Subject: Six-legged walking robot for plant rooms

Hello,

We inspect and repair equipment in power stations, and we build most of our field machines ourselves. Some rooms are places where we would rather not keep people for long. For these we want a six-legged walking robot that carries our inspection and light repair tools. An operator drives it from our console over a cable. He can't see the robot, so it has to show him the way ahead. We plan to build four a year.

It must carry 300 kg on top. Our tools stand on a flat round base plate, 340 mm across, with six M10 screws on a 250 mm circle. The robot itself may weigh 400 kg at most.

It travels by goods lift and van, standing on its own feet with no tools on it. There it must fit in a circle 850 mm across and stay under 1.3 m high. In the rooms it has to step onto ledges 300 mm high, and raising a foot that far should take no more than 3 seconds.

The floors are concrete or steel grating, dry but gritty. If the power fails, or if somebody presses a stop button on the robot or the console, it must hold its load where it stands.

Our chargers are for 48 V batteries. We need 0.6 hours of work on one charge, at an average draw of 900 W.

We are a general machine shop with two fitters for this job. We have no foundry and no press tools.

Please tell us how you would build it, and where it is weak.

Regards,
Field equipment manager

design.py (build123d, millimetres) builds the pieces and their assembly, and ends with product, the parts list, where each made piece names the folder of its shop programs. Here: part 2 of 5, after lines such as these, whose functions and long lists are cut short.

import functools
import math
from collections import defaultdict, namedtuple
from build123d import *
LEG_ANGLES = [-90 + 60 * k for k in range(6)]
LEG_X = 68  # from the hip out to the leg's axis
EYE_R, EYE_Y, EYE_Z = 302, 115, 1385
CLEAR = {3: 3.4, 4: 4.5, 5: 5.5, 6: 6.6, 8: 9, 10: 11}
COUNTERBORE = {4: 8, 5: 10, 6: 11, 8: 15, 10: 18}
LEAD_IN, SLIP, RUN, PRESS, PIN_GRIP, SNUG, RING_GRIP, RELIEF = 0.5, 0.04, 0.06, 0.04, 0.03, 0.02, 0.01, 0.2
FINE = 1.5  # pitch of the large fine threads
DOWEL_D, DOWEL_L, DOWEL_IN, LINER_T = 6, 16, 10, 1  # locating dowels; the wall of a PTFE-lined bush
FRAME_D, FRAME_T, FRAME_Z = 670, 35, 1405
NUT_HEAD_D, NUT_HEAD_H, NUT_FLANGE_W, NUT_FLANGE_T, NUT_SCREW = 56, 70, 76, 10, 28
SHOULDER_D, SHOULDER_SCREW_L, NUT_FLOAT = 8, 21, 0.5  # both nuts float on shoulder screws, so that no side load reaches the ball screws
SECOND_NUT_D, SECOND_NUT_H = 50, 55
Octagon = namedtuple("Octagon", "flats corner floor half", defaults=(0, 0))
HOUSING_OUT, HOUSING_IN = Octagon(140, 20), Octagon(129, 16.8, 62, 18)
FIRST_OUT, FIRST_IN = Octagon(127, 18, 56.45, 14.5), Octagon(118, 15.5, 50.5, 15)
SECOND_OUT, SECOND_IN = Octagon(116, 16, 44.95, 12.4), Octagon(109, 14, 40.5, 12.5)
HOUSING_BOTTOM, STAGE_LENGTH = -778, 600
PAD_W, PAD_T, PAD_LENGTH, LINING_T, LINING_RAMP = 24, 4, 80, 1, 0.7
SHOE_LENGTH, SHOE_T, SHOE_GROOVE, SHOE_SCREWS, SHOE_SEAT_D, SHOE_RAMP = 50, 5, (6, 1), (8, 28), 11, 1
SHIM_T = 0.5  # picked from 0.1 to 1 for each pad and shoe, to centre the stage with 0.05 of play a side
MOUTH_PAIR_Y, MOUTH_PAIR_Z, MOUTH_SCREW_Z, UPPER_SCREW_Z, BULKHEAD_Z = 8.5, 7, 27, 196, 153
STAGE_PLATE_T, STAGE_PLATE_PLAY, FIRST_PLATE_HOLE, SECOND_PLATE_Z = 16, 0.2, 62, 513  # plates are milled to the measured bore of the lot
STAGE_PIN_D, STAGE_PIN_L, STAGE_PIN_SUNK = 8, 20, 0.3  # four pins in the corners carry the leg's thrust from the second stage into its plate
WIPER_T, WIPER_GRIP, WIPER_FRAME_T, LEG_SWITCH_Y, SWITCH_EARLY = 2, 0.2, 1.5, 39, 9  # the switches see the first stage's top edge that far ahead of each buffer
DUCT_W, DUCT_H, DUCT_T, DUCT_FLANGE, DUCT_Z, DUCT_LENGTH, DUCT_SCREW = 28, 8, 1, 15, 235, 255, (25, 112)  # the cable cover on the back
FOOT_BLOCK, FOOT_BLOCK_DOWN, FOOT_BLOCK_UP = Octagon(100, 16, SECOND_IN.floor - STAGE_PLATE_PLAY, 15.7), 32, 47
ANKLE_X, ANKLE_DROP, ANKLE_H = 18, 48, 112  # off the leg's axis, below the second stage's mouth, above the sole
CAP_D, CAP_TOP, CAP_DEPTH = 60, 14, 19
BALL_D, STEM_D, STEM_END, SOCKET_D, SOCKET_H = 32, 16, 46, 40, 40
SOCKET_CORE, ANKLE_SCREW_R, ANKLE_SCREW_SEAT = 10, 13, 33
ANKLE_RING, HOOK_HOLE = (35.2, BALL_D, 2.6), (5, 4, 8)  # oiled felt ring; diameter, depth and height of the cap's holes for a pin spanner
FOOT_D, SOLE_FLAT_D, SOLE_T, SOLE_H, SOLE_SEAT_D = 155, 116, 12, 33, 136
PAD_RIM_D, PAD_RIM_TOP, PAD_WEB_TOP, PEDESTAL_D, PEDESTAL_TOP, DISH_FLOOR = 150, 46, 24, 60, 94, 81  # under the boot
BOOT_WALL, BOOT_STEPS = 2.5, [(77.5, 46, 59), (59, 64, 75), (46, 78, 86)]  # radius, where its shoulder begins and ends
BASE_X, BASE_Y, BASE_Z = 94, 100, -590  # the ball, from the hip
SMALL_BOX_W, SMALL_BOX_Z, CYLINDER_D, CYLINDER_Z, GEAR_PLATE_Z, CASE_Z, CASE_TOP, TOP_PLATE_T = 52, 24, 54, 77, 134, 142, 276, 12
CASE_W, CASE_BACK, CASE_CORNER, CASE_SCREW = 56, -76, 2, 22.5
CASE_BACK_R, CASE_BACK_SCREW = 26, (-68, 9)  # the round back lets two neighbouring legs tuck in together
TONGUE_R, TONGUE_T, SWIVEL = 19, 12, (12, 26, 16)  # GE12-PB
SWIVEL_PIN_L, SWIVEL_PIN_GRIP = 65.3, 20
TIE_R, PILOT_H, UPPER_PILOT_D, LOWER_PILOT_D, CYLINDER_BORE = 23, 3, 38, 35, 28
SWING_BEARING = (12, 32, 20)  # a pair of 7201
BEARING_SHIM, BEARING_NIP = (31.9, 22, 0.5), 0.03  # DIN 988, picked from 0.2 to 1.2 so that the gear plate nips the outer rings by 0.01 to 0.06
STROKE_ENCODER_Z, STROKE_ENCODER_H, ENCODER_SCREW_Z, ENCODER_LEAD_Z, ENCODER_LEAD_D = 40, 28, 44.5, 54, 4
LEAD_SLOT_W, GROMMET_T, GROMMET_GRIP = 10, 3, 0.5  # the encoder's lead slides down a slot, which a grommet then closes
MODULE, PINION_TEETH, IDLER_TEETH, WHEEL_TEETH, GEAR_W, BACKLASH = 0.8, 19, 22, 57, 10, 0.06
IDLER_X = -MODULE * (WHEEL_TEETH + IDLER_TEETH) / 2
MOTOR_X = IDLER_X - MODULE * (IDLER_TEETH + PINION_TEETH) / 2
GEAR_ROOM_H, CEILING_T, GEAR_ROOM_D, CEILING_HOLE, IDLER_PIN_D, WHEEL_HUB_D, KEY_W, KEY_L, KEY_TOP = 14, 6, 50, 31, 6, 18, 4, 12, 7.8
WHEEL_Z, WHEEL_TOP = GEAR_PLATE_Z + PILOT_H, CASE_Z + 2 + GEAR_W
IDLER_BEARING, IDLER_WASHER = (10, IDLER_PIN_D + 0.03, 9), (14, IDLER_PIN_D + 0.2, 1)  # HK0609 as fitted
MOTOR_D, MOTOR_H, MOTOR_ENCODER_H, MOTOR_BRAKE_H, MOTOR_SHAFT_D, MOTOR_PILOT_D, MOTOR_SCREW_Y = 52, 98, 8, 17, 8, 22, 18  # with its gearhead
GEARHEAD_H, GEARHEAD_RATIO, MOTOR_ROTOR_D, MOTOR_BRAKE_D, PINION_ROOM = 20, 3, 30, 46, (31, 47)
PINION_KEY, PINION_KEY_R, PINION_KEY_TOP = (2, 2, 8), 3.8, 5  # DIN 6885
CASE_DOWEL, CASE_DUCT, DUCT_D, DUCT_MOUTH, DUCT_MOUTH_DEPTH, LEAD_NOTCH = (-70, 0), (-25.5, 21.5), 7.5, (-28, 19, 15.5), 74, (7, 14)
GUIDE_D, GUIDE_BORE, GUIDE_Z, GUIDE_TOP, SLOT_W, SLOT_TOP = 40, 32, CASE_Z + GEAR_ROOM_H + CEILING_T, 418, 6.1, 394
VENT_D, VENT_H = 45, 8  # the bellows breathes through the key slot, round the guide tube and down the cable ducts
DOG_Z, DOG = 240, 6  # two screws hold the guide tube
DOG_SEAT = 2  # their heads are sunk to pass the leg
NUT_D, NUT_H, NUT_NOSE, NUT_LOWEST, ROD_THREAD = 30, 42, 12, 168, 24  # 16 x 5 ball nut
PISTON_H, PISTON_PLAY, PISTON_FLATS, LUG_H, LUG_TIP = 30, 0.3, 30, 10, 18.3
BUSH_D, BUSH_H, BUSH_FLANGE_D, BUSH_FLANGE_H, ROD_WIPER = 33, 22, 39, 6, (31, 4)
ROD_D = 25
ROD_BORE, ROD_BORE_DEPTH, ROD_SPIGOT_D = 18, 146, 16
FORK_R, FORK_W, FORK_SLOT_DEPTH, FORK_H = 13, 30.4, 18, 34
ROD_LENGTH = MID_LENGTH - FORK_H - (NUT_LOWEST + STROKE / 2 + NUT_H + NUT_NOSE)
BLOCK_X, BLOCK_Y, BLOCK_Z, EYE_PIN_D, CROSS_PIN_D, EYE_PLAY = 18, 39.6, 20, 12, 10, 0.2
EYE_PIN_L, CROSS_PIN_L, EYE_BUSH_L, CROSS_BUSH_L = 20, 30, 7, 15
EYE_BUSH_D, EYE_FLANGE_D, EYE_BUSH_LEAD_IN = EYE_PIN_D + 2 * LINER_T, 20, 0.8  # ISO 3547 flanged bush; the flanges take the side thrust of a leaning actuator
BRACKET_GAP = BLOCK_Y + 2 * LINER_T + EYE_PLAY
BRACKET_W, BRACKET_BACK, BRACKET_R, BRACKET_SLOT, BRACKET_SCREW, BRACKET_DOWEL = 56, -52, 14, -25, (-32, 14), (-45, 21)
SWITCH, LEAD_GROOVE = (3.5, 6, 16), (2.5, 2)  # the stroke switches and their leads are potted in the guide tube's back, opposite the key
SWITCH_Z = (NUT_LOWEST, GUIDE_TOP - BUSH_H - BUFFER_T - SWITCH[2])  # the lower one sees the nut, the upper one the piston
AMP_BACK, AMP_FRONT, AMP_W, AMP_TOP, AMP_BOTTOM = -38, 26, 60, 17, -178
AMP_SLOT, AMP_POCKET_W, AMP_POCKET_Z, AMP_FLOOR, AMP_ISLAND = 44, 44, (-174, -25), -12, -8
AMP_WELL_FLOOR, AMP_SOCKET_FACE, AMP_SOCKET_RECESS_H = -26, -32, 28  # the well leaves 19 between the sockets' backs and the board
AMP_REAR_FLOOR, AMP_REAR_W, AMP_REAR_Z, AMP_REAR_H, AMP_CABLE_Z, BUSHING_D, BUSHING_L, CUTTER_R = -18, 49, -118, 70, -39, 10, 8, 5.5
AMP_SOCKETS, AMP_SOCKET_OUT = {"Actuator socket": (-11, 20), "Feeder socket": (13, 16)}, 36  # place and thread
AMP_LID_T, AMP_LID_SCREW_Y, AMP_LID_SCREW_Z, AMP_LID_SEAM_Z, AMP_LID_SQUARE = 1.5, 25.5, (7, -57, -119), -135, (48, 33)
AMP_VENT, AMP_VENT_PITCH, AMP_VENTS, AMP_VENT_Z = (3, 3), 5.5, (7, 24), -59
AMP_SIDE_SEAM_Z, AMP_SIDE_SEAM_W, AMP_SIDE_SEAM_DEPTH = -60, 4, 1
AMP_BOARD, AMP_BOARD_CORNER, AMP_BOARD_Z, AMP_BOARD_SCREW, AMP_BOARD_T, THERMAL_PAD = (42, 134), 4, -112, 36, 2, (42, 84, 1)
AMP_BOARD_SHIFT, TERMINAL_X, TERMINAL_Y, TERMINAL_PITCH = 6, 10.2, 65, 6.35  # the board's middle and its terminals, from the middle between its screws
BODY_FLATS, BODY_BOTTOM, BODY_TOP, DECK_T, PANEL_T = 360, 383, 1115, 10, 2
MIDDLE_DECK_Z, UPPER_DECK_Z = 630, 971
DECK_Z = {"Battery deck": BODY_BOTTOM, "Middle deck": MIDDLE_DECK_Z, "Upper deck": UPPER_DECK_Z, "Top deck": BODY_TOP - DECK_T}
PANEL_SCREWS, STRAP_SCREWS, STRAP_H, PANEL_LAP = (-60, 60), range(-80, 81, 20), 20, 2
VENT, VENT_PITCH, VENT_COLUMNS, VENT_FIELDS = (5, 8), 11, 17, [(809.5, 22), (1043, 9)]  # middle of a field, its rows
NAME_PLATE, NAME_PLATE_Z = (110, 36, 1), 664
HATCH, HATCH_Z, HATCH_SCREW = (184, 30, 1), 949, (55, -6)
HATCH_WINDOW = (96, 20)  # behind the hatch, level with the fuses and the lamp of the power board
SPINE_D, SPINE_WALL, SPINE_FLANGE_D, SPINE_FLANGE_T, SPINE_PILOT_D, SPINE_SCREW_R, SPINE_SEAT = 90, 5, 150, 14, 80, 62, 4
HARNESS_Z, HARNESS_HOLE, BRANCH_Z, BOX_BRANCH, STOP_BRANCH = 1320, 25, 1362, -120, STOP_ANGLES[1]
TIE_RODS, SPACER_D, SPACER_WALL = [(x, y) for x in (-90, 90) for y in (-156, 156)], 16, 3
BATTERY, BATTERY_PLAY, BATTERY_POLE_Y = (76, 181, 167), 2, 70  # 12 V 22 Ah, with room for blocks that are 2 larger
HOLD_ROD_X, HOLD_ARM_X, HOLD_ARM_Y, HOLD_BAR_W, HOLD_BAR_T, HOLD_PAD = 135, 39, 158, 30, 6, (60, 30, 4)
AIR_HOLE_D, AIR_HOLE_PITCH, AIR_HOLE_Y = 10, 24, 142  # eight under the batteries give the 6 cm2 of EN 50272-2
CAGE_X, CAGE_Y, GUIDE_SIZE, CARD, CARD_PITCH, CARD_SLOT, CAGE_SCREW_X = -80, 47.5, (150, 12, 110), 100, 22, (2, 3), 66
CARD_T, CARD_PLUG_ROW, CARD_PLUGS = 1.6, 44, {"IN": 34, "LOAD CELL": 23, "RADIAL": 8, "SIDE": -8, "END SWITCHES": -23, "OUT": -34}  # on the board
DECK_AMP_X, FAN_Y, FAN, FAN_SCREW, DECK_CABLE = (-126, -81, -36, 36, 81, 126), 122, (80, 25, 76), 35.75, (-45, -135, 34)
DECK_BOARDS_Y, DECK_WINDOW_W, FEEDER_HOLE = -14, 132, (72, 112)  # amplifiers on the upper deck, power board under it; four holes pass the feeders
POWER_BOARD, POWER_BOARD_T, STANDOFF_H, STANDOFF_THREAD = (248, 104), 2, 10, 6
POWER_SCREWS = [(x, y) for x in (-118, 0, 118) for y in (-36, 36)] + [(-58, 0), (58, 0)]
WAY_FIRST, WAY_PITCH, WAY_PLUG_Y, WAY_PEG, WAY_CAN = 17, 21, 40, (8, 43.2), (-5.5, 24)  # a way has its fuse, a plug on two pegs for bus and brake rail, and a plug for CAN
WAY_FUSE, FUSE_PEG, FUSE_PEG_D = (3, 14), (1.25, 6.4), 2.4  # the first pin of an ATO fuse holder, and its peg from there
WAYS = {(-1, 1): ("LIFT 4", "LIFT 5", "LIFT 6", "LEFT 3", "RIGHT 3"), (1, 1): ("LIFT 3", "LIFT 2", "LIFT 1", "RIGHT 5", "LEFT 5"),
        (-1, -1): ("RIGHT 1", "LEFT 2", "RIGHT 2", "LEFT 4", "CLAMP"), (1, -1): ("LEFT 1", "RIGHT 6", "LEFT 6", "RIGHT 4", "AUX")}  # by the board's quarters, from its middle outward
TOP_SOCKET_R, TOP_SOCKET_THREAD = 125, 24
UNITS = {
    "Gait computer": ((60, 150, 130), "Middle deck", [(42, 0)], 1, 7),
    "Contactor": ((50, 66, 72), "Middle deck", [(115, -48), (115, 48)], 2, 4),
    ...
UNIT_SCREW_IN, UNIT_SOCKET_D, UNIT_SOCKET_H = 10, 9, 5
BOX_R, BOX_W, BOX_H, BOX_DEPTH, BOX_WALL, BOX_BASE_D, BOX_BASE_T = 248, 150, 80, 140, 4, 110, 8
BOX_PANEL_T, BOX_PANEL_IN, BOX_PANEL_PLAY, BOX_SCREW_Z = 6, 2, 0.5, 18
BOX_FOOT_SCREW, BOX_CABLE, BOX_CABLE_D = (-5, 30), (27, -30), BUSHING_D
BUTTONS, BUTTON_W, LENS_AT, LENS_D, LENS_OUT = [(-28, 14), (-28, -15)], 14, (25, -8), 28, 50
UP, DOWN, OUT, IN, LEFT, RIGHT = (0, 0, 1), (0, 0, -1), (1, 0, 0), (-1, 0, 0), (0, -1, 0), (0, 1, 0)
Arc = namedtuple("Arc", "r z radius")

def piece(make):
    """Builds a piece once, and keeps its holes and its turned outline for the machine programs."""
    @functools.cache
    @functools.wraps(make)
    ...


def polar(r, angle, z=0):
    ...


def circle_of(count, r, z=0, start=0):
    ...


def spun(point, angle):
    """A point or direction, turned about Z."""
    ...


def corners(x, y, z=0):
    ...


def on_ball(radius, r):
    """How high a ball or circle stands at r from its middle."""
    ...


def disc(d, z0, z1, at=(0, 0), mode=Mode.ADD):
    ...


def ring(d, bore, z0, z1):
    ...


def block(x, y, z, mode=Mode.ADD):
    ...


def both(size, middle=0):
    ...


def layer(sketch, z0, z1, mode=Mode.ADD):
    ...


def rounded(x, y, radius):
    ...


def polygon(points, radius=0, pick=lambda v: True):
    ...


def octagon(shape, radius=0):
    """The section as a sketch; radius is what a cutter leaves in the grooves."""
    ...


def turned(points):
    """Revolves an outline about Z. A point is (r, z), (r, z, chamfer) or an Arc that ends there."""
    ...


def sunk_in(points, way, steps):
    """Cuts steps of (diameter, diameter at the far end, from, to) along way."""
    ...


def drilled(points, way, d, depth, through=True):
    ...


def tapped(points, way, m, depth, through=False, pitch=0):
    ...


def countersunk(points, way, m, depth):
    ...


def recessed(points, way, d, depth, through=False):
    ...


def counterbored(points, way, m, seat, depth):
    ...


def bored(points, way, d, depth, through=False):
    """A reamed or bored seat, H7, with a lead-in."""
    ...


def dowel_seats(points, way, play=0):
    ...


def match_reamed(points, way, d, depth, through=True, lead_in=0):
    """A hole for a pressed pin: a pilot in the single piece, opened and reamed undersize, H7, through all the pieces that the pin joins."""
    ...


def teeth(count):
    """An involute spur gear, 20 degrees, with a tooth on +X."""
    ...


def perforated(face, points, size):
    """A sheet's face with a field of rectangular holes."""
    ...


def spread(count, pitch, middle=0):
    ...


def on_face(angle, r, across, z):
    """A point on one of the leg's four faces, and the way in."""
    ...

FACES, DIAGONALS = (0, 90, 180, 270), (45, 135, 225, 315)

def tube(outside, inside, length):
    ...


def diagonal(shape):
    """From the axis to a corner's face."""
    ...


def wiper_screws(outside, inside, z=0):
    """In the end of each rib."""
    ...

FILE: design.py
@piece
def make_cable_cover():
    """A hat section along Y; the flanges lie on z = 0."""
    t, wall, edge = DUCT_T, DUCT_W / 2, DUCT_W / 2 + DUCT_T + DUCT_FLANGE
    half = [(wall, DUCT_H), (wall, 0), (edge, 0), (edge, t), (wall + t, t), (wall + t, DUCT_H + t)]
    with BuildPart() as cover:
        with BuildSketch(Plane.XZ) as section:
            Polygon(*half, *[(-x, z) for x, z in half[::-1]], align=None)
            for radius, bends in ((t, (half[0], half[4])), (2 * t, (half[1], half[5]))):
                fillet([v for v in section.vertices() if (round(abs(v.X), 3), round(v.Y, 3)) in bends], radius)
        extrude(amount=DUCT_LENGTH / 2, both=True)
        drilled(corners(*DUCT_SCREW), UP, CLEAR[3], t)
    return cover.part


PAD_PAIR = [(MOUTH_PAIR_Z, y) for y in both(2 * MOUTH_PAIR_Y)]


@piece
def make_guide_pad():
    """X runs up from the mouth; the lining lies under z = 0."""
    with BuildPart() as pad:
        block((0, PAD_LENGTH), both(PAD_W), (0, PAD_T))
        tapped([(MOUTH_SCREW_Z, 0, PAD_T)], DOWN, 5, PAD_T, True)
        tapped([(x, y, PAD_T) for x, y in PAD_PAIR], DOWN, 3, PAD_T, True)
    return pad.part


@piece
def make_pad_shim():
    with BuildPart() as shim:
        block((0, PAD_LENGTH), both(PAD_W), (0, SHIM_T))
        drilled([(MOUTH_SCREW_Z, 0, 0)], UP, CLEAR[5], SHIM_T)
        drilled([(x, y, 0) for x, y in PAD_PAIR], UP, CLEAR[3], SHIM_T)
    return shim.part


@piece
def make_guide_shoe():
    """X runs up the stage; the groove holds grease, and passes the screw holes in the rib that the shoe runs on."""
    floor = SHOE_T - SHOE_GROOVE[1]
    with BuildPart() as shoe:
        block((0, SHOE_LENGTH), both(PAD_W), (0, SHOE_T))
        chamfer(shoe.edges().filter_by(Axis.Y).group_by(Axis.Z)[-1], SHOE_RAMP)
        block((0, SHOE_LENGTH), both(SHOE_GROOVE[0]), (floor, SHOE_T), Mode.SUBTRACT)
        recessed([(x, 0, SHOE_T) for x in SHOE_SCREWS], DOWN, SHOE_SEAT_D, SHOE_GROOVE[1])
        countersunk([(x, 0, floor) for x in SHOE_SCREWS], DOWN, 4, floor)
    return shoe.part


@piece
def make_shoe_shim():
    with BuildPart() as shim:
        block((0, SHOE_LENGTH), both(PAD_W), (0, SHIM_T))
        drilled([(x, 0, 0) for x in SHOE_SCREWS], UP, CLEAR[4], SHIM_T)
    return shim.part


def plate_outline(inside):
    return Octagon(inside.flats - 2, inside.corner, inside.floor - STAGE_PLATE_PLAY, inside.half + 3.5)


def stage_plate(shape, hole):
    layer(octagon(shape, 7.5), *both(STAGE_PLATE_T))
    recessed([(0, 0, STAGE_PLATE_T / 2)], DOWN, hole, STAGE_PLATE_T, True)
    for angle in FACES:
        at, way = on_face(angle, shape.floor, 0, 0)
        tapped([at], way, 5, 9)


SECOND_PLATE_HOLE = SECOND_NUT_D + 4 * NUT_FLOAT


@piece
def make_first_stage_plate():
    with BuildPart() as plate:
        stage_plate(plate_outline(FIRST_IN), FIRST_PLATE_HOLE)
        tapped(corners(NUT_SCREW, NUT_SCREW, STAGE_PLATE_T / 2), DOWN, 6, STAGE_PLATE_T, True)
    return plate.part


@piece
def make_second_stage_plate():
    """Its corners reach out to the tube's, so that the pins are in plain shear."""
    shape = plate_outline(SECOND_IN)
    shape = shape._replace(corner=round(shape.flats - math.sqrt(2) * (diagonal(SECOND_IN) - STAGE_PLATE_PLAY), 1))
    with BuildPart() as plate:
        stage_plate(shape, SECOND_PLATE_HOLE)
        tapped(corners(NUT_SCREW, NUT_SCREW, STAGE_PLATE_T / 2), DOWN, 6, STAGE_PLATE_T, True)
        for angle in DIAGONALS:
            at, way = on_face(angle, diagonal(shape), 0, 0)
            match_reamed([at], way, STAGE_PIN_D, STAGE_PIN_L - 2, False)
    return plate.part


@piece
def make_bulkhead():
    with BuildPart() as plate:
        stage_plate(plate_outline(SECOND_IN), SECOND_PLATE_HOLE)
    return plate.part


def mouth_ring(outside, inside, opening, thickness):
    with BuildPart() as part:
        tube(outside, opening, thickness)
        drilled(wiper_screws(outside, inside), UP, 3.2, thickness)
    return part.part


def lip(wiped, grip=WIPER_GRIP):
    return Octagon(wiped.flats - 2 * grip, wiped.corner - 0.6 * grip, wiped.floor - grip, wiped.half + 0.4 * grip)


def frame_opening(inside):
    """The bore of the tube, with more metal round the screws."""
    return inside._replace(floor=inside.floor - 2, half=inside.half - 2)


@piece
def make_housing_wiper():
    return mouth_ring(HOUSING_OUT, HOUSING_IN, lip(FIRST_OUT), WIPER_T)


@piece
def make_housing_wiper_frame():
    return mouth_ring(HOUSING_OUT, HOUSING_IN, frame_opening(HOUSING_IN), WIPER_FRAME_T)


@piece
def make_stage_wiper():
    return mouth_ring(FIRST_OUT, FIRST_IN, lip(SECOND_OUT), WIPER_T)


@piece
def make_stage_wiper_frame():
    return mouth_ring(FIRST_OUT, FIRST_IN, frame_opening(FIRST_IN), WIPER_FRAME_T)


# ================================================================ ankle and foot
SOCKET_END = SOCKET_H - ANKLE_DROP
ANKLE_SCREWS = [(ANKLE_X + x, y) for x, y, _ in circle_of(4, ANKLE_SCREW_R, 0, 45)]
BLOCK_POCKET = ((-30, -8), both(60), 8)
STEM_SEAT_Z = ANKLE_H - STEM_END
STEM_SCREW_Z = STEM_SEAT_Z - 14


@piece
def make_foot_block():
    """The second stage's mouth is z = 0."""
    with BuildPart() as foot:
        layer(octagon(FOOT_BLOCK, 7.5), -FOOT_BLOCK_DOWN, FOOT_BLOCK_UP)
        bored([(ANKLE_X, 0, -FOOT_BLOCK_DOWN)], UP, SOCKET_D, SOCKET_END + FOOT_BLOCK_DOWN)
        counterbored([(x, y, FOOT_BLOCK_UP) for x, y in ANKLE_SCREWS], DOWN, 5, ANKLE_SCREW_SEAT, FOOT_BLOCK_UP - SOCKET_END)
        layer(rounded(*BLOCK_POCKET), 0, FOOT_BLOCK_UP, Mode.SUBTRACT)
        for angle in FACES:
            way = spun(IN, angle)
            tapped([on_face(angle, FOOT_BLOCK.floor, 0, MOUTH_SCREW_Z)[0]], way, 5, FOOT_BLOCK.floor + BLOCK_POCKET[0][0] if angle == 180 else 9, angle == 180)
            tapped([on_face(angle, FOOT_BLOCK.floor, y, MOUTH_PAIR_Z)[0] for y in both(2 * MOUTH_PAIR_Y)], way, 3, 6.5)
    return foot.part


@piece
def make_foot_seal():
    """It lies on the foot block and shuts the second stage's bore"""
    with BuildPart() as seal:
        layer(octagon(lip(SECOND_IN, -WIPER_GRIP)), 0, WIPER_T)
    return seal.part


SEAT_R = (BALL_D + RUN) / 2


@piece
def make_ankle_socket():
    """The ball's centre is z = 0."""
    r, groove, lip, core = (SOCKET_D - SLIP) / 2, ANKLE_RING[0] / 2, ANKLE_RING[2], SOCKET_CORE / 2
    with BuildPart() as socket:
        turned([(groove, 0), (r, 0, 0.8), (r, SOCKET_H, LEAD_IN), (core, SOCKET_H), (core, on_ball(SEAT_R, core)), Arc(on_ball(SEAT_R, lip), lip, SEAT_R), (groove, lip)])
        tapped(circle_of(4, ANKLE_SCREW_R, SOCKET_H, 45), DOWN, 5, 10)
    return socket.part


@piece
def make_ankle_cap():
    r, thread, lip, relief = CAP_D / 2, SOCKET_D / 2, 6.8, 3.15
    mouth = on_ball(r, CAP_DEPTH)
    with BuildPart() as cap:
        turned([(mouth - 0.6, -CAP_DEPTH), (mouth, -CAP_DEPTH), Arc(r, 0, -r), (r, CAP_TOP, 1), (thread, CAP_TOP, LEAD_IN), (thread, relief), (thread + 0.3, relief), (thread + 0.3, 0),
                (SEAT_R, 0), Arc(on_ball(SEAT_R, lip), -lip, SEAT_R)])
        for way in (LEFT, RIGHT):
            drilled([(0, -way[1] * r, HOOK_HOLE[2])], way, *HOOK_HOLE[:2], False)
    return cap.part


@piece
def make_ankle_ball():
    r, stem = BALL_D / 2, (STEM_D - SLIP) / 2
    with BuildPart() as ball:
        turned([(0, -STEM_END), (stem, -STEM_END, LEAD_IN), (stem, -on_ball(r, stem)), Arc(4, on_ball(r, 4), -r), (0, on_ball(r, 4))])
        tapped([(0, 0, -STEM_END)], UP, 8, 14)
    return ball.part


@piece
def make_foot_pad():
    """The sole stands on z = 0."""
    seat, rim, post, stem = (SOLE_SEAT_D - 0.1) / 2, (PAD_RIM_D + PRESS) / 2, (PEDESTAL_D + PRESS) / 2, STEM_D / 2
    with BuildPart() as pad:
        turned([(7.5, SOLE_T), (seat, SOLE_T, 3), (seat, SOLE_H), (rim, SOLE_H), (rim, PAD_RIM_TOP, 1), (post, PAD_RIM_TOP), (post, PEDESTAL_TOP, LEAD_IN), (27, PEDESTAL_TOP),
                (16, DISH_FLOOR), (stem, DISH_FLOOR, LEAD_IN), (stem, STEM_SEAT_Z), (CLEAR[8] / 2, STEM_SEAT_Z), (CLEAR[8] / 2, STEM_SCREW_Z), (7.5, STEM_SCREW_Z)])
        disc(SOLE_SEAT_D - 10, PAD_WEB_TOP, PAD_RIM_TOP, mode=Mode.SUBTRACT)
        ring(2 * post, 15, PAD_WEB_TOP, PAD_RIM_TOP)
    return pad.part


@piece
def make_sole():
    r, flat, seat = FOOT_D / 2, SOLE_FLAT_D / 2, SOLE_SEAT_D / 2
    with BuildPart() as sole:
        turned([(0, 0), (flat, 0), Arc(r, r - flat, flat - r), (r, SOLE_H), (seat, SOLE_H), (seat, SOLE_T, 3), (0, SOLE_T)])
    return sole.part


@piece
def make_foot_boot():
    def skin(inset):
        points = [(FOOT_D / 2 - inset, SOLE_H)]
        for (r, z0, z1), inner in zip(BOOT_STEPS, [s[0] for s in BOOT_STEPS[1:]] + [PEDESTAL_D / 2 + BOOT_WALL]):
            points += [(r - inset, z0), Arc(r - (z1 - z0), z1 - inset, inset - (z1 - z0)), (inner - inset, z1 - inset)]
        return points + [(PEDESTAL_D / 2 + BOOT_WALL - inset, PEDESTAL_TOP)]
    with BuildPart() as boot:
        turned(skin(0) + [p[:2] for p in skin(BOOT_WALL)[::-1]])  # the shoulders are straight inside
    return boot.part


# ================================================================ swing actuator
CASE_H = CASE_TOP - CASE_Z
FRONT_SCREWS = [(CASE_SCREW, y) for y in both(2 * CASE_SCREW)]
CASE_SCREWS = FRONT_SCREWS + [(CASE_BACK_SCREW[0], y) for y in both(2 * CASE_BACK_SCREW[1])]
CASE_DUCTS = [(CASE_DUCT[0], y) for y in both(2 * CASE_DUCT[1])]  # power, signals
MOTOR_TOP = GUIDE_Z + MOTOR_H + MOTOR_ENCODER_H + MOTOR_BRAKE_H
TIE_SEAT = 29


def case_outline():
    with BuildSketch(mode=Mode.PRIVATE) as outline:
        with Locations((CASE_BACK, 0)):
            Rectangle(CASE_W / 2 - CASE_BACK, CASE_W, align=(Align.MIN, Align.CENTER))
        fillet(outline.vertices().group_by(Axis.X)[0], CASE_BACK_R)
        fillet(outline.vertices().group_by(Axis.X)[-1], CASE_CORNER)
    return outline.sketch


@piece
def make_encoder_box():
    """The centre of the ball is z = 0."""
    with BuildPart() as box:
        layer(rounded(both(SMALL_BOX_W), both(SMALL_BOX_W), CASE_CORNER), SMALL_BOX_Z, CYLINDER_Z)
        block(both(2 * TONGUE_R), both(TONGUE_T), (0, SMALL_BOX_Z))
        Cylinder(TONGUE_R, TONGUE_T, rotation=(90, 0, 0))
        bored([(0, -TONGUE_T / 2, 0)], RIGHT, SWIVEL[1] - PRESS, TONGUE_T, True)
        bored([(0, 0, CYLINDER_Z)], DOWN, LOWER_PILOT_D, CYLINDER_Z - STROKE_ENCODER_Z)
        recessed(circle_of(4, TIE_R, SMALL_BOX_Z, 45), UP, COUNTERBORE[4], TIE_SEAT)
        drilled(circle_of(4, TIE_R, CYLINDER_Z, 45), DOWN, CLEAR[4], CYLINDER_Z - SMALL_BOX_Z - TIE_SEAT)
        tapped([(-SMALL_BOX_W / 2, 0, ENCODER_SCREW_Z)], OUT, 4, 9, True)
        with BuildSketch(Plane.YZ):
            with Locations((0, CYLINDER_Z)):
                SlotCenterToCenter(2 * (CYLINDER_Z - ENCODER_LEAD_Z), LEAD_SLOT_W, rotation=90)
        extrude(amount=-SMALL_BOX_W / 2, mode=Mode.SUBTRACT)
    return box.part


@piece
def make_lead_grommet():
    """The lead passes at the origin; Y runs up the slot."""
    width = LEAD_SLOT_W + 2 * GROMMET_GRIP
    with BuildPart() as grommet:
        disc(width, 0, GROMMET_T)
        block(both(width), (0, CYLINDER_Z - ENCODER_LEAD_Z), (0, GROMMET_T))
        drilled([(0, 0, 0)], UP, ENCODER_LEAD_D, GROMMET_T)
    return grommet.part


@piece
def make_thrust_cylinder():
    h, r, seat, c = GEAR_PLATE_Z - CYLINDER_Z, CYLINDER_D / 2, SWING_BEARING[1] / 2, LEAD_IN
    low, high, top = (LOWER_PILOT_D - SLIP) / 2, (UPPER_PILOT_D - SLIP) / 2, h + PILOT_H
    floor = top - SWING_BEARING[2] - BEARING_SHIM[2]
    with BuildPart() as cylinder:
        turned([(CYLINDER_BORE / 2, -PILOT_H), (low, -PILOT_H, c), (low, 0), (r, 0, c), (r, h, c), (high, h), (high, top - 2 * RELIEF, c), (seat, top - 2 * RELIEF, c), (seat, floor), (CYLINDER_BORE / 2, floor)])
        tapped(circle_of(4, TIE_R, 0, 45), UP, 4, 8)
        tapped(circle_of(4, TIE_R, h, 45), DOWN, 4, 10)
    return cylinder.part


@piece
def make_gear_plate():
    t = CASE_Z - GEAR_PLATE_Z
    with BuildPart() as plate:
        layer(case_outline(), 0, t)
        bored([(0, 0, 0)], UP, UPPER_PILOT_D, PILOT_H - BEARING_NIP)
        recessed([(0, 0, t)], DOWN, 26, t, True)
        countersunk(circle_of(4, TIE_R, t, 45), DOWN, 4, t)
        drilled([(x, y, t) for x, y in CASE_SCREWS], DOWN, CLEAR[4], t)
        drilled([(x, y, t) for x, y in CASE_DUCTS], DOWN, BUSHING_D, t)
        bored([(IDLER_X, 0, t), (*CASE_DOWEL, t)], DOWN, IDLER_PIN_D - SNUG, t, True)
    return plate.part


@piece
def make_actuator_housing():
    floor = GEAR_ROOM_H + CEILING_T
    with BuildPart() as housing:
        layer(case_outline(), 0, CASE_H)
        for x, d in ((0, GEAR_ROOM_D), (IDLER_X, 24)):  # the gear room is packed with grease
            disc(d, 0, GEAR_ROOM_H, (x, 0), Mode.SUBTRACT)
        layer(rounded(both(PINION_ROOM[0], MOTOR_X), both(PINION_ROOM[1]), 12), 0, GEAR_ROOM_H, Mode.SUBTRACT)
        bored([(0, 0, CASE_H)], DOWN, GUIDE_D + 0.1, CASE_H - floor)
        bored([(MOTOR_X, 0, CASE_H)], DOWN, MOTOR_D + 0.2, CASE_H - floor)  # with heat paste: the housing is the motor's heat sink
        recessed([(0, 0, GEAR_ROOM_H)], UP, CEILING_HOLE, CEILING_T, True)
        bored([(MOTOR_X, 0, GEAR_ROOM_H)], UP, MOTOR_PILOT_D, CEILING_T, True)
        bored([(IDLER_X, 0, GEAR_ROOM_H)], UP, IDLER_PIN_D + SNUG, CEILING_T, True)
        countersunk([(MOTOR_X, y, GEAR_ROOM_H) for y in both(2 * MOTOR_SCREW_Y)], UP, 4, CEILING_T)
        dowel_seats([(*CASE_DOWEL, 0)], UP, SNUG)
        recessed([(DUCT_MOUTH[0], y, CASE_H) for y in both(2 * DUCT_MOUTH[1])], DOWN, DUCT_MOUTH[2], DUCT_MOUTH_DEPTH)
        drilled([(x, y, 0) for x, y in CASE_DUCTS], UP, DUCT_D, CASE_H - DUCT_MOUTH_DEPTH)
        block((MOTOR_X, 0), both(LEAD_NOTCH[0]), (CASE_H - LEAD_NOTCH[1], CASE_H), Mode.SUBTRACT)
        tapped([(x, y, 0) for x, y in CASE_SCREWS], UP, 4, 10)
        tapped([(x, y, CASE_H) for x, y in FRONT_SCREWS], DOWN, 4, 10)
        for side in (-1, 1):
            recessed([(0, side * CASE_W / 2, DOG_Z - CASE_Z)], (0, -side, 0), COUNTERBORE[DOG], DOG_SEAT)
            tapped([(0, side * (CASE_W / 2 - DOG_SEAT), DOG_Z - CASE_Z)], (0, -side, 0), DOG, 6.5, True)
    return housing.part


@piece
def make_top_plate():
    with BuildPart() as plate:
        layer(case_outline(), 0, TOP_PLATE_T)
        recessed([(0, 0, 0)], UP, GUIDE_D + 0.5, TOP_PLATE_T, True)
        recessed([(0, 0, 0)], UP, VENT_D, VENT_H)
        recessed([(MOTOR_X, 0, 0)], UP, MOTOR_BRAKE_D + 1, MOTOR_TOP - CASE_TOP + 0.5)
        countersunk([(x, y, TOP_PLATE_T) for x, y in FRONT_SCREWS], DOWN, 4, TOP_PLATE_T)
    return plate.part


@piece
def make_screw_wheel():
    h = WHEEL_TOP - WHEEL_Z
    with BuildPart() as wheel:
        layer(teeth(WHEEL_TEETH), h - GEAR_W, h)
        disc(WHEEL_HUB_D, 0, h)
        disc(SWING_BEARING[0] - SNUG, 0, h, mode=Mode.SUBTRACT)  # tight, as the drive reverses
        block((0, KEY_TOP), both(KEY_W + RUN), (0, h), Mode.SUBTRACT)  # DIN 6885 keyway, D10
    return wheel.part


IDLER_W = GEAR_ROOM_H - 2 * IDLER_WASHER[2] - 0.4


@piece
def make_idler_gear():
    with BuildPart() as idler:
        layer(teeth(IDLER_TEETH), 0, IDLER_W)
        disc(IDLER_BEARING[0] - SNUG, 0, IDLER_W, mode=Mode.SUBTRACT)
    return idler.part


@piece
def make_motor_pinion():
    with BuildPart() as pinion:
        layer(teeth(PINION_TEETH), 0, GEAR_W + 1)
        disc(MOTOR_SHAFT_D + SNUG, 0, GEAR_W + 1, mode=Mode.SUBTRACT)  # bonded, so that no pressing force goes through the gearhead
        block((0, PINION_KEY_TOP), both(PINION_KEY[1] + RUN), (0, GEAR_W + 1), Mode.SUBTRACT)
    return pinion.part


GUIDE_LENGTH = GUIDE_TOP - GUIDE_Z
SWITCH_WINDOWS = [z + SWITCH[2] / 2 - GUIDE_Z for z in SWITCH_Z]

@piece
def make_guide_tube():
    r, bore, seat = GUIDE_D / 2, GUIDE_BORE / 2, BUSH_D / 2
    with BuildPart() as guide:
        turned([(bore, 0), (r, 0), (r, GUIDE_LENGTH), (seat, GUIDE_LENGTH, LEAD_IN), (seat, GUIDE_LENGTH - BUSH_H - 1), (bore, GUIDE_LENGTH - BUSH_H - 1)])
        slot = rounded(both(SLOT_W), (-SLOT_W, SLOT_TOP - GUIDE_Z), SLOT_W / 2 - 0.01)
        extrude(Plane.YZ * slot, r, mode=Mode.SUBTRACT)
        with BuildSketch(Plane.YZ):
            with Locations(*[(0, z) for z in SWITCH_WINDOWS]):
                SlotCenterToCenter(SWITCH[2], SLOT_W, rotation=90)
        extrude(amount=-r, mode=Mode.SUBTRACT)
        block((-r, LEAD_GROOVE[1] - r), both(LEAD_GROOVE[0]), SWITCH_WINDOWS, Mode.SUBTRACT)
        for side in (-1, 1):
            drilled([(0, side * r, DOG_Z - GUIDE_Z)], (0, -side, 0), DOG + 0.1, 4.5)
    return guide.part


@piece
def make_rod_bush():
    """The flange begins at z = 0."""
    r, bore, top = (BUSH_D - SLIP) / 2, (ROD_D + RUN) / 2, BUSH_FLANGE_H
    with BuildPart() as bush:
        turned([(bore, -BUSH_H, LEAD_IN), (r, -BUSH_H, LEAD_IN), (r, 0), (BUSH_FLANGE_D / 2, 0), (BUSH_FLANGE_D / 2, top, 1), (ROD_WIPER[0] / 2, top), (ROD_WIPER[0] / 2, top - ROD_WIPER[1]), (bore, top - ROD_WIPER[1])])
    return bush.part


@piece
def make_piston():
    r, half = (GUIDE_BORE - PISTON_PLAY) / 2, (SLOT_W - PISTON_PLAY) / 2
    with BuildPart() as piston:
        disc(2 * r, 0, PISTON_H)
        block(both(2 * r), both(PISTON_FLATS), (0, PISTON_H), Mode.INTERSECT)  # flats for a spanner, which also pass the guide tube's screws
        block((r - 2, LUG_TIP), (-half, half), (0, LUG_H))
        for side in (-1, 1):  # reliefs beside the key, which let the air pass
            disc(4.2, 0, LUG_H, (r - 0.3, side * (half + 2.1)), Mode.SUBTRACT)
        tapped([(0, 0, PISTON_H)], DOWN, ROD_THREAD, PISTON_H, True, FINE)
    return piston.part


ROD_THREAD_LENGTH = PISTON_H - NUT_NOSE + 2


@piece
def make_push_rod():
    r, thread, spigot, top, end = ROD_D / 2, ROD_THREAD / 2, (ROD_SPIGOT_D - SLIP) / 2, ROD_LENGTH + PILOT_H - 0.3, ROD_THREAD_LENGTH
    with BuildPart() as rod:
        turned([(0, 0), (thread, 0, 1), (thread, end), (thread - 1.1, end), (thread - 1.1, end + 3.15), (r, end + 3.15), (r, ROD_LENGTH, 1), (spigot, ROD_LENGTH), (spigot, top, LEAD_IN), (0, top)])
        drilled([(0, 0, 0)], UP, ROD_BORE, ROD_BORE_DEPTH, False)
        tapped([(0, 0, top)], DOWN, 8, 17)
    return rod.part


FORK_SEAT = 8.5


@piece
def make_rod_fork():
    """The eye's centre is the origin."""
    with BuildPart() as fork:
        block(both(FORK_W), both(2 * FORK_R), (-FORK_H, 0))
        Cylinder(FORK_R, FORK_W, rotation=(0, 90, 0))
        block(both(BLOCK_X + EYE_PLAY), both(2 * FORK_R), (-FORK_SLOT_DEPTH, FORK_R), Mode.SUBTRACT)
        bored([(FORK_W / 2, 0, 0)], IN, CROSS_PIN_D - PIN_GRIP, FORK_W, True)
        counterbored([(0, 0, -FORK_SLOT_DEPTH)], DOWN, 8, FORK_SEAT, FORK_H - FORK_SLOT_DEPTH)
        bored([(0, 0, -FORK_H)], UP, ROD_SPIGOT_D, PILOT_H)
    return fork.part


@piece
def make_eye_block():
    with BuildPart() as eye:
        Box(BLOCK_X, BLOCK_Y, BLOCK_Z)
        bored([(BLOCK_X / 2, 0, 0)], IN, CROSS_PIN_D + 2 * LINER_T, BLOCK_X, True)
        for side in (-1, 1):
            bored([(0, side * BLOCK_Y / 2, 0)], (0, -side, 0), EYE_PIN_D - PIN_GRIP, EYE_PIN_L - (BRACKET_W - BLOCK_Y) / 2)
    return eye.part


@piece
def make_swivel_pin():
    """The outer end is z = 0: it is tight in the box's outer cheek, and has a thread for a puller."""
    head, shank = (SWIVEL[0] + PRESS) / 2, (SWIVEL[0] - SNUG) / 2
    with BuildPart() as pin:
        turned([(0, -SWIVEL_PIN_L), (shank, -SWIVEL_PIN_L, 0.3), (shank, -SWIVEL_PIN_GRIP - 1), (head, -SWIVEL_PIN_GRIP), (head, 0, 0.3), (0, 0)])
        tapped([(0, 0, 0)], DOWN, 6, 10)
    return pin.part


@piece
def make_eye_bracket():
    """The eye's centre is the origin."""
    top, r = FRAME_Z - EYE_Z, BRACKET_R
    with BuildPart() as bracket:
        side = polygon([(BRACKET_BACK, -r), (r, -r), (r, top), (BRACKET_BACK, top)], r - 1, lambda v: v.X > 0 > v.Y)
        extrude(Plane.XZ * side, BRACKET_W / 2, both=True)
        layer(rounded((BRACKET_SLOT, 2 * r), both(BRACKET_GAP), 7.5), -r, top, Mode.SUBTRACT)
        bored([(0, BRACKET_W / 2, 0)], LEFT, EYE_BUSH_D, BRACKET_W, True)
        for side in (-1, 1):  # the lead-ins also clear the roots of the bushes' flanges
            sunk_in([(0, side * BRACKET_GAP / 2, 0)], (0, side, 0), [(EYE_BUSH_D + 2 * EYE_BUSH_LEAD_IN, EYE_BUSH_D, 0, EYE_BUSH_LEAD_IN)])
        tapped([(BRACKET_SCREW[0], y, top) for y in both(2 * BRACKET_SCREW[1])], DOWN, 8, 18)
        dowel_seats([(BRACKET_DOWEL[0], y, top) for y in both(2 * BRACKET_DOWEL[1])], DOWN)
    return bracket.part


# ================================================================ amplifier box; the actuator's ball is the origin
AMP_SCREWS = [(LEG_X - BASE_X, HOUSING_BOTTOM + z - BASE_Z) for z in (MOUTH_SCREW_Z, UPPER_SCREW_Z)]
AMP_SEAT, AMP_SOCKET_WALL = 7, AMP_WELL_FLOOR - AMP_SOCKET_FACE
AMP_LID_HOLES = [(y, z) for y in both(2 * AMP_LID_SCREW_Y) for z in AMP_LID_SCREW_Z]


@piece
def make_amplifier_box():
    pocket = lambda span, radius=CUTTER_R: rounded(both(AMP_POCKET_W), span, radius)
    (low, high), (island_low, island_high) = AMP_POCKET_Z, both(THERMAL_PAD[1], AMP_BOARD_Z)
    with BuildPart() as box:
        block((AMP_BACK, AMP_FRONT), both(AMP_W), (AMP_BOTTOM, AMP_TOP))
        layer(rounded(both(AMP_SLOT), both(SWIVEL[2] + 0.1), CUTTER_R), -TONGUE_R - 2, AMP_TOP, Mode.SUBTRACT)
        extrude(Plane.YZ.offset(AMP_FRONT) * pocket((low, AMP_CABLE_Z)), AMP_ISLAND - AMP_FRONT, mode=Mode.SUBTRACT)
        extrude(Plane.YZ.offset(AMP_FRONT) * pocket((island_high, high), 7.5), AMP_WELL_FLOOR - AMP_FRONT, mode=Mode.SUBTRACT)  # room to wire the sockets
        extrude(Plane.YZ.offset(AMP_ISLAND) * pocket((low, island_low)), AMP_FLOOR - AMP_ISLAND, mode=Mode.SUBTRACT)  # room for the leads under the board
        extrude(Plane.YZ.offset(AMP_BACK) * rounded(both(AMP_REAR_W), both(AMP_SOCKET_RECESS_H, AMP_CABLE_Z), CUTTER_R), AMP_SOCKET_FACE - AMP_BACK, mode=Mode.SUBTRACT)
        extrude(Plane.YZ.offset(AMP_BACK) * rounded(both(AMP_REAR_W), both(AMP_REAR_H, AMP_REAR_Z), CUTTER_R), AMP_REAR_FLOOR - AMP_BACK, mode=Mode.SUBTRACT)
        bored([(0, AMP_W / 2, 0)], LEFT, SWIVEL[0], AMP_W, True)
        for side in (-1, 1):  # counterbored from both sides: one box serves left and right
            recessed([(x, side * AMP_W / 2, z) for x, z in AMP_SCREWS], (0, -side, 0), COUNTERBORE[5], AMP_SEAT)
            block((AMP_BACK, AMP_FRONT), both(2 * AMP_SIDE_SEAM_DEPTH, side * AMP_W / 2), both(AMP_SIDE_SEAM_W, AMP_SIDE_SEAM_Z), Mode.SUBTRACT)
        drilled([(x, AMP_W / 2 - AMP_SEAT, z) for x, z in AMP_SCREWS], LEFT, CLEAR[5], AMP_W - 2 * AMP_SEAT)
        tapped([(AMP_FRONT, y, z) for y, z in AMP_LID_HOLES], IN, 3, 6)
        tapped([(AMP_ISLAND, 0, z) for z in both(2 * AMP_BOARD_SCREW, AMP_BOARD_Z)], IN, 3, 6.5)
        for y, m in AMP_SOCKETS.values():
            tapped([(AMP_SOCKET_FACE, y, AMP_CABLE_Z)], OUT, m, AMP_SOCKET_WALL, True, 1)
    return box.part


AMP_VENT_HOLES = [(x, y) for x in spread(AMP_VENTS[0], AMP_VENT_PITCH) for y in spread(AMP_VENTS[1], AMP_VENT_PITCH, AMP_VENT_Z)]
SEAM, SQUARE_X, SQUARE_Z = 0.3, both(AMP_LID_SQUARE[0]), both(AMP_LID_SQUARE[1], (AMP_BOTTOM + AMP_LID_SEAM_Z) / 2)
AMP_LID_SEAMS = [[(x, AMP_LID_SEAM_Z) for x in both(AMP_W - 4)], *[[(x, z) for x in SQUARE_X] for z in SQUARE_Z], *[[(x, z) for z in SQUARE_Z] for x in SQUARE_X]]


@piece
def make_amplifier_lid():
    with BuildPart() as lid:
        layer(perforated(rounded(both(AMP_W), (AMP_BOTTOM, AMP_TOP), 2).face(), AMP_VENT_HOLES, AMP_VENT), 0, AMP_LID_T)
        drilled([(x, y, 0) for x, y in AMP_LID_HOLES], UP, CLEAR[3], AMP_LID_T)
        for (x0, y0), (x1, y1) in AMP_LID_SEAMS:
            block(both(x1 - x0 + SEAM, (x0 + x1) / 2), both(y1 - y0 + SEAM, (y0 + y1) / 2), (AMP_LID_T - SEAM, AMP_LID_T), Mode.SUBTRACT)
    return lid.part


@piece
def make_servo_amplifier():
    with BuildPart() as board:
        layer(rounded(both(AMP_BOARD[0]), both(AMP_BOARD[1], AMP_BOARD_SHIFT), AMP_BOARD_CORNER), 0, AMP_BOARD_T)
        drilled([(0, y, 0) for y in both(2 * AMP_BOARD_SCREW)], UP, 3.2, AMP_BOARD_T)
    return board.part


@piece
def make_leg_controller():
    with BuildPart() as board:
        block(both(CARD), both(CARD), (0, CARD_T))
    return board.part


@piece
def make_power_board():
    with BuildPart() as board:
        layer(rounded(both(POWER_BOARD[0]), both(POWER_BOARD[1]), AMP_BOARD_CORNER), 0, POWER_BOARD_T)
        drilled([(x, y, 0) for x, y in POWER_SCREWS], UP, 3.2, POWER_BOARD_T)
        drilled([peg for k in range(len(WAYS[1, 1])) for x in both(2 * WAY_PEG[0], WAY_FIRST + k * WAY_PITCH) for peg in corners(x, WAY_PEG[1])], UP, 3, POWER_BOARD_T)
        x, y = (pin + peg for pin, peg in zip(WAY_FUSE, FUSE_PEG))
        fused = [(half * (WAY_FIRST + k * WAY_PITCH), row) for (half, row), names in WAYS.items() for k, name in enumerate(names) if name != "AUX"]
        drilled([(middle + row * x, row * y, 0) for middle, row in fused], UP, FUSE_PEG_D, POWER_BOARD_T)
    return board.part


# ================================================================ body inside
SPINE_LENGTH = FRAME_Z - BODY_TOP - 2 * (SPINE_FLANGE_T - SPINE_SEAT)
UPPER_FLATS, LOWER_FLATS = BODY_FLATS - 2 * PANEL_T, BODY_FLATS - 4 * PANEL_T
TOP_SOCKETS = {"Isolator": 90, "Link socket": 50, "Charging socket": 130}
side_of = lambda flats: flats * math.tan(math.radians(30))


@piece
def make_spine_tube():
    with BuildPart() as spine:
        ring(SPINE_D, SPINE_D - 2 * SPINE_WALL, 0, SPINE_LENGTH)
        for angle in LEG_ANGLES:
            drilled([polar(SPINE_D / 2, angle, HARNESS_Z - BODY_TOP - SPINE_FLANGE_T + SPINE_SEAT)], spun(IN, angle), HARNESS_HOLE, 8)
        for angle in (BOX_BRANCH, STOP_BRANCH):
            drilled([polar(SPINE_D / 2, angle, BRANCH_Z - BODY_TOP - SPINE_FLANGE_T + SPINE_SEAT)], spun(IN, angle), BUSHING_D, 8)
    return spine.part


@piece
def make_spine_flange():
    r, pilot, seat, bore, t = SPINE_FLANGE_D / 2, (SPINE_PILOT_D - 0.1) / 2, SPINE_D / 2 + 0.15, SPINE_PILOT_D / 2 - 5, SPINE_FLANGE_T
    with BuildPart() as flange:
        turned([(bore, -PILOT_H), (pilot, -PILOT_H, LEAD_IN), (pilot, 0), (r, 0, LEAD_IN), (r, t, LEAD_IN), (seat, t, LEAD_IN), (seat, t - SPINE_SEAT), (bore, t - SPINE_SEAT)])
        tapped(circle_of(6, SPINE_SCREW_R, t), DOWN, 8, t, True)
    return flange.part


def unit_screws(name):
    (length, width, _), _, places, *_ = UNITS[name]
    x, y = (length / 2 - UNIT_SCREW_IN, 0) if length > width else (0, width / 2 - UNIT_SCREW_IN)
    return [(px + s * x, py + s * y) for px, py in places for s in (-1, 1)]


def deck(name, flats, edge_screws):
    """A hexagonal plate with M4 holes in its edges for the panels."""
    layer(polygon([p[:2] for p in circle_of(6, side_of(flats))]), 0, DECK_T)
    for angle in LEG_ANGLES:
        tapped([on_face(angle, flats / 2, y, DECK_T / 2)[0] for y in edge_screws], spun(IN, angle), 4, 10)
    for unit in UNITS:
        if UNITS[unit][1] == name:
            drilled([(x, y, DECK_T) for x, y in unit_screws(unit)], DOWN, CLEAR[4], DECK_T)
    if name != "Battery deck":
        drilled([(x, y, DECK_T) for x, y in TIE_RODS], DOWN, CLEAR[8], DECK_T)


CAGE_SCREWS = [(CAGE_X + x, y) for x, y, _ in corners(CAGE_SCREW_X, CAGE_Y + GUIDE_SIZE[1] / 2)]
FAN_SCREWS = [(x, FAN_Y + y) for x, y, _ in corners(FAN_SCREW, FAN_SCREW)]
BATTERY_ROOM = [size + BATTERY_PLAY for size in BATTERY[:2]]
ROW_Y, ACROSS_Y = -BATTERY_ROOM[0] / 2, BATTERY_ROOM[1] / 2  # three batteries stand in a row, the fourth across their ends
BATTERY_PLACES = [Pos(x, ROW_Y) for x in spread(3, BATTERY_ROOM[0])] + [Pos(0, ACROSS_Y) * Rot(0, 0, 90)]
HOLD_RODS = [(-HOLD_ROD_X, ROW_Y), (HOLD_ROD_X, ROW_Y), (HOLD_ARM_X, HOLD_ARM_Y)]
AIR_HOLES = [(x, y) for x in spread(4, AIR_HOLE_PITCH) for y in both(2 * AIR_HOLE_Y)]


@piece
def make_battery_deck():
    with BuildPart() as plate:
        deck("Battery deck", LOWER_FLATS, PANEL_SCREWS)
        tapped([(x, y, DECK_T) for x, y in TIE_RODS], DOWN, 8, DECK_T, True)
        tapped([(x, y, DECK_T) for x, y in HOLD_RODS], DOWN, 6, DECK_T, True)
        drilled([(x, y, DECK_T) for x, y in AIR_HOLES], DOWN, AIR_HOLE_D, DECK_T)
    return plate.part


@piece
def make_middle_deck():
    with BuildPart() as plate:
        deck("Middle deck", LOWER_FLATS, PANEL_SCREWS)
        drilled([(x, y, DECK_T) for x, y in CAGE_SCREWS], DOWN, CLEAR[4], DECK_T)
        disc(DECK_CABLE[2], 0, DECK_T, DECK_CABLE, Mode.SUBTRACT)
    return plate.part


@piece
def make_upper_deck():
    with BuildPart() as plate:
        deck("Upper deck", UPPER_FLATS, STRAP_SCREWS)
        for side in (-1, 1):
            disc(FAN[2], 0, DECK_T, (0, side * FAN_Y), Mode.SUBTRACT)
        for at in corners(*FEEDER_HOLE):
            disc(DECK_CABLE[2], 0, DECK_T, at, Mode.SUBTRACT)
        board, pad = both(AMP_BOARD[1] + 2, DECK_BOARDS_Y + AMP_BOARD_SHIFT), both(THERMAL_PAD[1], DECK_BOARDS_Y)
        for x in both(2 * DECK_AMP_X[4]):  # room for the leads under the boards
            for span in ((board[0], pad[0]), (pad[1], board[1])):
                layer(rounded(both(DECK_WINDOW_W, x), span, 4), 0, DECK_T, Mode.SUBTRACT)
        tapped([(x, y, DECK_T) for x in DECK_AMP_X for y in both(2 * AMP_BOARD_SCREW, DECK_BOARDS_Y)], DOWN, 3, DECK_T, True)
        tapped([(x, DECK_BOARDS_Y + y, DECK_T) for x, y in POWER_SCREWS], DOWN, 3, DECK_T, True)
        tapped([(x, y, DECK_T) for x, y in FAN_SCREWS], DOWN, 4, DECK_T, True)
    return plate.part


@piece
def make_top_deck():
    with BuildPart() as plate:
        deck("Top deck", UPPER_FLATS, PANEL_SCREWS)
        disc(SPINE_PILOT_D + 0.2, 0, DECK_T, mode=Mode.SUBTRACT)
        drilled(circle_of(6, SPINE_SCREW_R, DECK_T), DOWN, CLEAR[8], DECK_T)
        tapped([polar(TOP_SOCKET_R, a, DECK_T) for a in TOP_SOCKETS.values()], DOWN, TOP_SOCKET_THREAD, DECK_T, True, FINE)
    return plate.part


def spacer(lower, upper, less=0):
    with BuildPart() as part:
        ring(SPACER_D, SPACER_D - 2 * SPACER_WALL, 0, DECK_Z[upper] - DECK_Z[lower] - DECK_T - less)
    return part.part


@piece
def make_lower_spacer():
    return spacer("Battery deck", "Middle deck", HOLD_BAR_T)


@piece
def make_middle_spacer():
    return spacer("Middle deck", "Upper deck")


@piece
def make_upper_spacer():
    return spacer("Upper deck", "Top deck")


@piece
def make_battery_bar():
    with BuildPart() as bar:
        layer(rounded(both(2 * HOLD_ROD_X + 24), both(HOLD_BAR_W, ROW_Y), 6), 0, HOLD_BAR_T)
        layer(rounded(both(HOLD_BAR_W, HOLD_ARM_X), (ROW_Y - 6, HOLD_ARM_Y + 12), 6), 0, HOLD_BAR_T)
        drilled([(x, y, 0) for x, y in HOLD_RODS], UP, CLEAR[6], HOLD_BAR_T)
    return bar.part


@piece
def make_battery_stop():
    """It lies on the four tie rods, all round the batteries."""
    width, length = BATTERY_ROOM
    with BuildPart() as stop:
        layer(polygon([p[:2] for p in circle_of(6, side_of(LOWER_FLATS - 2))]), 0, HOLD_BAR_T)
        block(both(3 * width), both(length, ROW_Y), (0, HOLD_BAR_T), Mode.SUBTRACT)
        block(both(length), both(width, ACROSS_Y), (0, HOLD_BAR_T), Mode.SUBTRACT)
        drilled([(x, y, 0) for x, y in TIE_RODS], UP, CLEAR[8] - 0.6, HOLD_BAR_T)
        drilled([(x, y, 0) for x, y in HOLD_RODS], UP, CLEAR[6], HOLD_BAR_T)
        drilled([(x, y, 0) for x, y in AIR_HOLES], UP, AIR_HOLE_D, HOLD_BAR_T)
    return stop.part


CARD_X = spread(6, CARD_PITCH)
CARD_Z = GUIDE_SIZE[2] - CARD - 0.5


@piece
def make_card_guide():
    """The grooved face is y = 0."""
    length, t, h = GUIDE_SIZE
    with BuildPart() as guide:
        block(both(length), (0, t), (0, h))
        for x in CARD_X:
            extrude(Plane.XZ * rounded(both(CARD_SLOT[0], x), (CARD_Z - 0.6, h + 2), CARD_SLOT[0] / 2 - 0.01), -CARD_SLOT[1], mode=Mode.SUBTRACT)
        tapped([(x, t / 2, 0) for x in both(2 * CAGE_SCREW_X)], UP, 4, 12)
        tapped([(x, t / 2, h) for x in both(2 * CAGE_SCREW_X)], DOWN, 4, 12)
    return guide.part


@piece
def make_card_keeper():
    with BuildPart() as keeper:
        layer(rounded(both(GUIDE_SIZE[0]), both(GUIDE_SIZE[1]), 2), 0, PANEL_T)
        drilled([(x, 0, 0) for x in both(2 * CAGE_SCREW_X)], UP, CLEAR[4], PANEL_T)
    return keeper.part


# The panels lie in XY; Y is the height over the body's bottom.
deck_line = lambda name: DECK_Z[name] + DECK_T / 2 - BODY_BOTTOM
VENT_HOLES = [(x, y - BODY_BOTTOM) for middle, rows in VENT_FIELDS for y in spread(rows, VENT_PITCH, middle) for x in spread(VENT_COLUMNS, VENT_PITCH)]
HATCH_SCREWS = [(x, HATCH_SCREW[1]) for x in both(2 * HATCH_SCREW[0])]


@piece
def make_battery_panel():
    with BuildPart() as panel:
        layer(rounded(both(side_of(LOWER_FLATS) - 0.2), (0, deck_line("Middle deck") + DECK_T), 1), 0, PANEL_T)
        drilled([(x, deck_line(name), 0) for x in PANEL_SCREWS for name in ("Battery deck", "Middle deck")], UP, CLEAR[4], PANEL_T)
    return panel.part


@piece
def make_vent_panel():
    with BuildPart() as panel:
        outline = rounded(both(side_of(UPPER_FLATS) - 0.2), (MIDDLE_DECK_Z - PANEL_LAP - BODY_BOTTOM, BODY_TOP - BODY_BOTTOM), 1)
        layer(perforated(outline.face(), VENT_HOLES, VENT), 0, PANEL_T)
        drilled([(x, deck_line(name), 0) for x in PANEL_SCREWS for name in ("Middle deck", "Top deck")] + [(x, deck_line("Upper deck"), 0) for x in STRAP_SCREWS], UP, CLEAR[4], PANEL_T)
        layer(rounded(both(HATCH_WINDOW[0]), both(HATCH_WINDOW[1], HATCH_Z - BODY_BOTTOM), 4), 0, PANEL_T, Mode.SUBTRACT)
        tapped([(x, HATCH_Z - BODY_BOTTOM + y, PANEL_T) for x, y in HATCH_SCREWS], DOWN, 3, PANEL_T, True)
    return panel.part


@piece
def make_hatch():
    with BuildPart() as hatch:
        layer(rounded(both(HATCH[0]), both(HATCH[1]), 2), 0, HATCH[2])
        drilled([(x, y, 0) for x, y in HATCH_SCREWS], UP, CLEAR[3], HATCH[2])
    return hatch.part


@piece
def make_panel_strap():
    with BuildPart() as strap:
        layer(rounded(both(side_of(UPPER_FLATS) - 0.2), both(STRAP_H), 1), 0, PANEL_T)
        drilled([(x, 0, 0) for x in STRAP_SCREWS], UP, CLEAR[4], PANEL_T)
    return strap.part


@piece
def make_name_plate():
    with BuildPart() as plate:
        layer(rounded(both(NAME_PLATE[0]), both(NAME_PLATE[1]), 2), 0, NAME_PLATE[2])
    return plate.part


# ================================================================ sensor box; it looks along +X
BOX_PANEL_X = BOX_DEPTH / 2 - BOX_PANEL_IN - BOX_PANEL_T / 2
BOX_PANEL_W, BOX_PANEL_H = (size - 2 * BOX_WALL - BOX_PANEL_PLAY for size in (BOX_W, BOX_H))
BOX_FOOT_SCREWS = [(BOX_FOOT_SCREW[0], y) for y in both(2 * BOX_FOOT_SCREW[1])]
BUTTON_THREAD, LENS_THREAD = 12, 24


@piece
def make_sensor_box():
    with BuildPart() as box:
        Box(BOX_DEPTH, BOX_W, BOX_H)
        Box(BOX_DEPTH, BOX_W - 2 * BOX_WALL, BOX_H - 2 * BOX_WALL, mode=Mode.SUBTRACT)
        for side in (-1, 1):
            drilled([(x, side * BOX_W / 2, z) for x, z, _ in corners(BOX_PANEL_X, BOX_SCREW_Z)], (0, -side, 0), CLEAR[3], BOX_WALL)
        drilled([(x, y, -BOX_H / 2) for x, y in BOX_FOOT_SCREWS], UP, CLEAR[6], BOX_WALL)
        drilled([(*BOX_CABLE, -BOX_H / 2)], UP, BOX_CABLE_D, BOX_WALL)
    return box.part


@piece
def make_sensor_base():
    with BuildPart() as base:
        disc(BOX_BASE_D, 0, BOX_BASE_T)
        drilled([(x, y, 0) for x, y in BOX_FOOT_SCREWS], UP, CLEAR[6], BOX_BASE_T)
        drilled([(*BOX_CABLE, 0)], UP, BOX_CABLE_D + 2, BOX_BASE_T)
    return base.part


def box_panel(threads):
    with BuildPart() as panel:
        layer(rounded(both(BOX_PANEL_W), both(BOX_PANEL_H), 1), *both(BOX_PANEL_T))
        for at, m, pitch in threads:
            tapped([(*at, BOX_PANEL_T / 2)], DOWN, m, BOX_PANEL_T, True, pitch)
        for side in (-1, 1):
            tapped([(side * BOX_PANEL_W / 2, y, 0) for y in both(2 * BOX_SCREW_Z)], (-side, 0, 0), 3, 7.5)
    return panel.part


@piece
def make_front_panel():
    return box_panel([(at, BUTTON_THREAD, 1) for at in BUTTONS] + [(LENS_AT, LENS_THREAD, FINE)])


@piece
def make_rear_panel():
    return box_panel([])


# ================================================================ bought parts
def hex_socket(across, z0, z1):
    layer(polygon([p[:2] for p in circle_of(6, side_of(across))]), z0, z1, Mode.SUBTRACT)
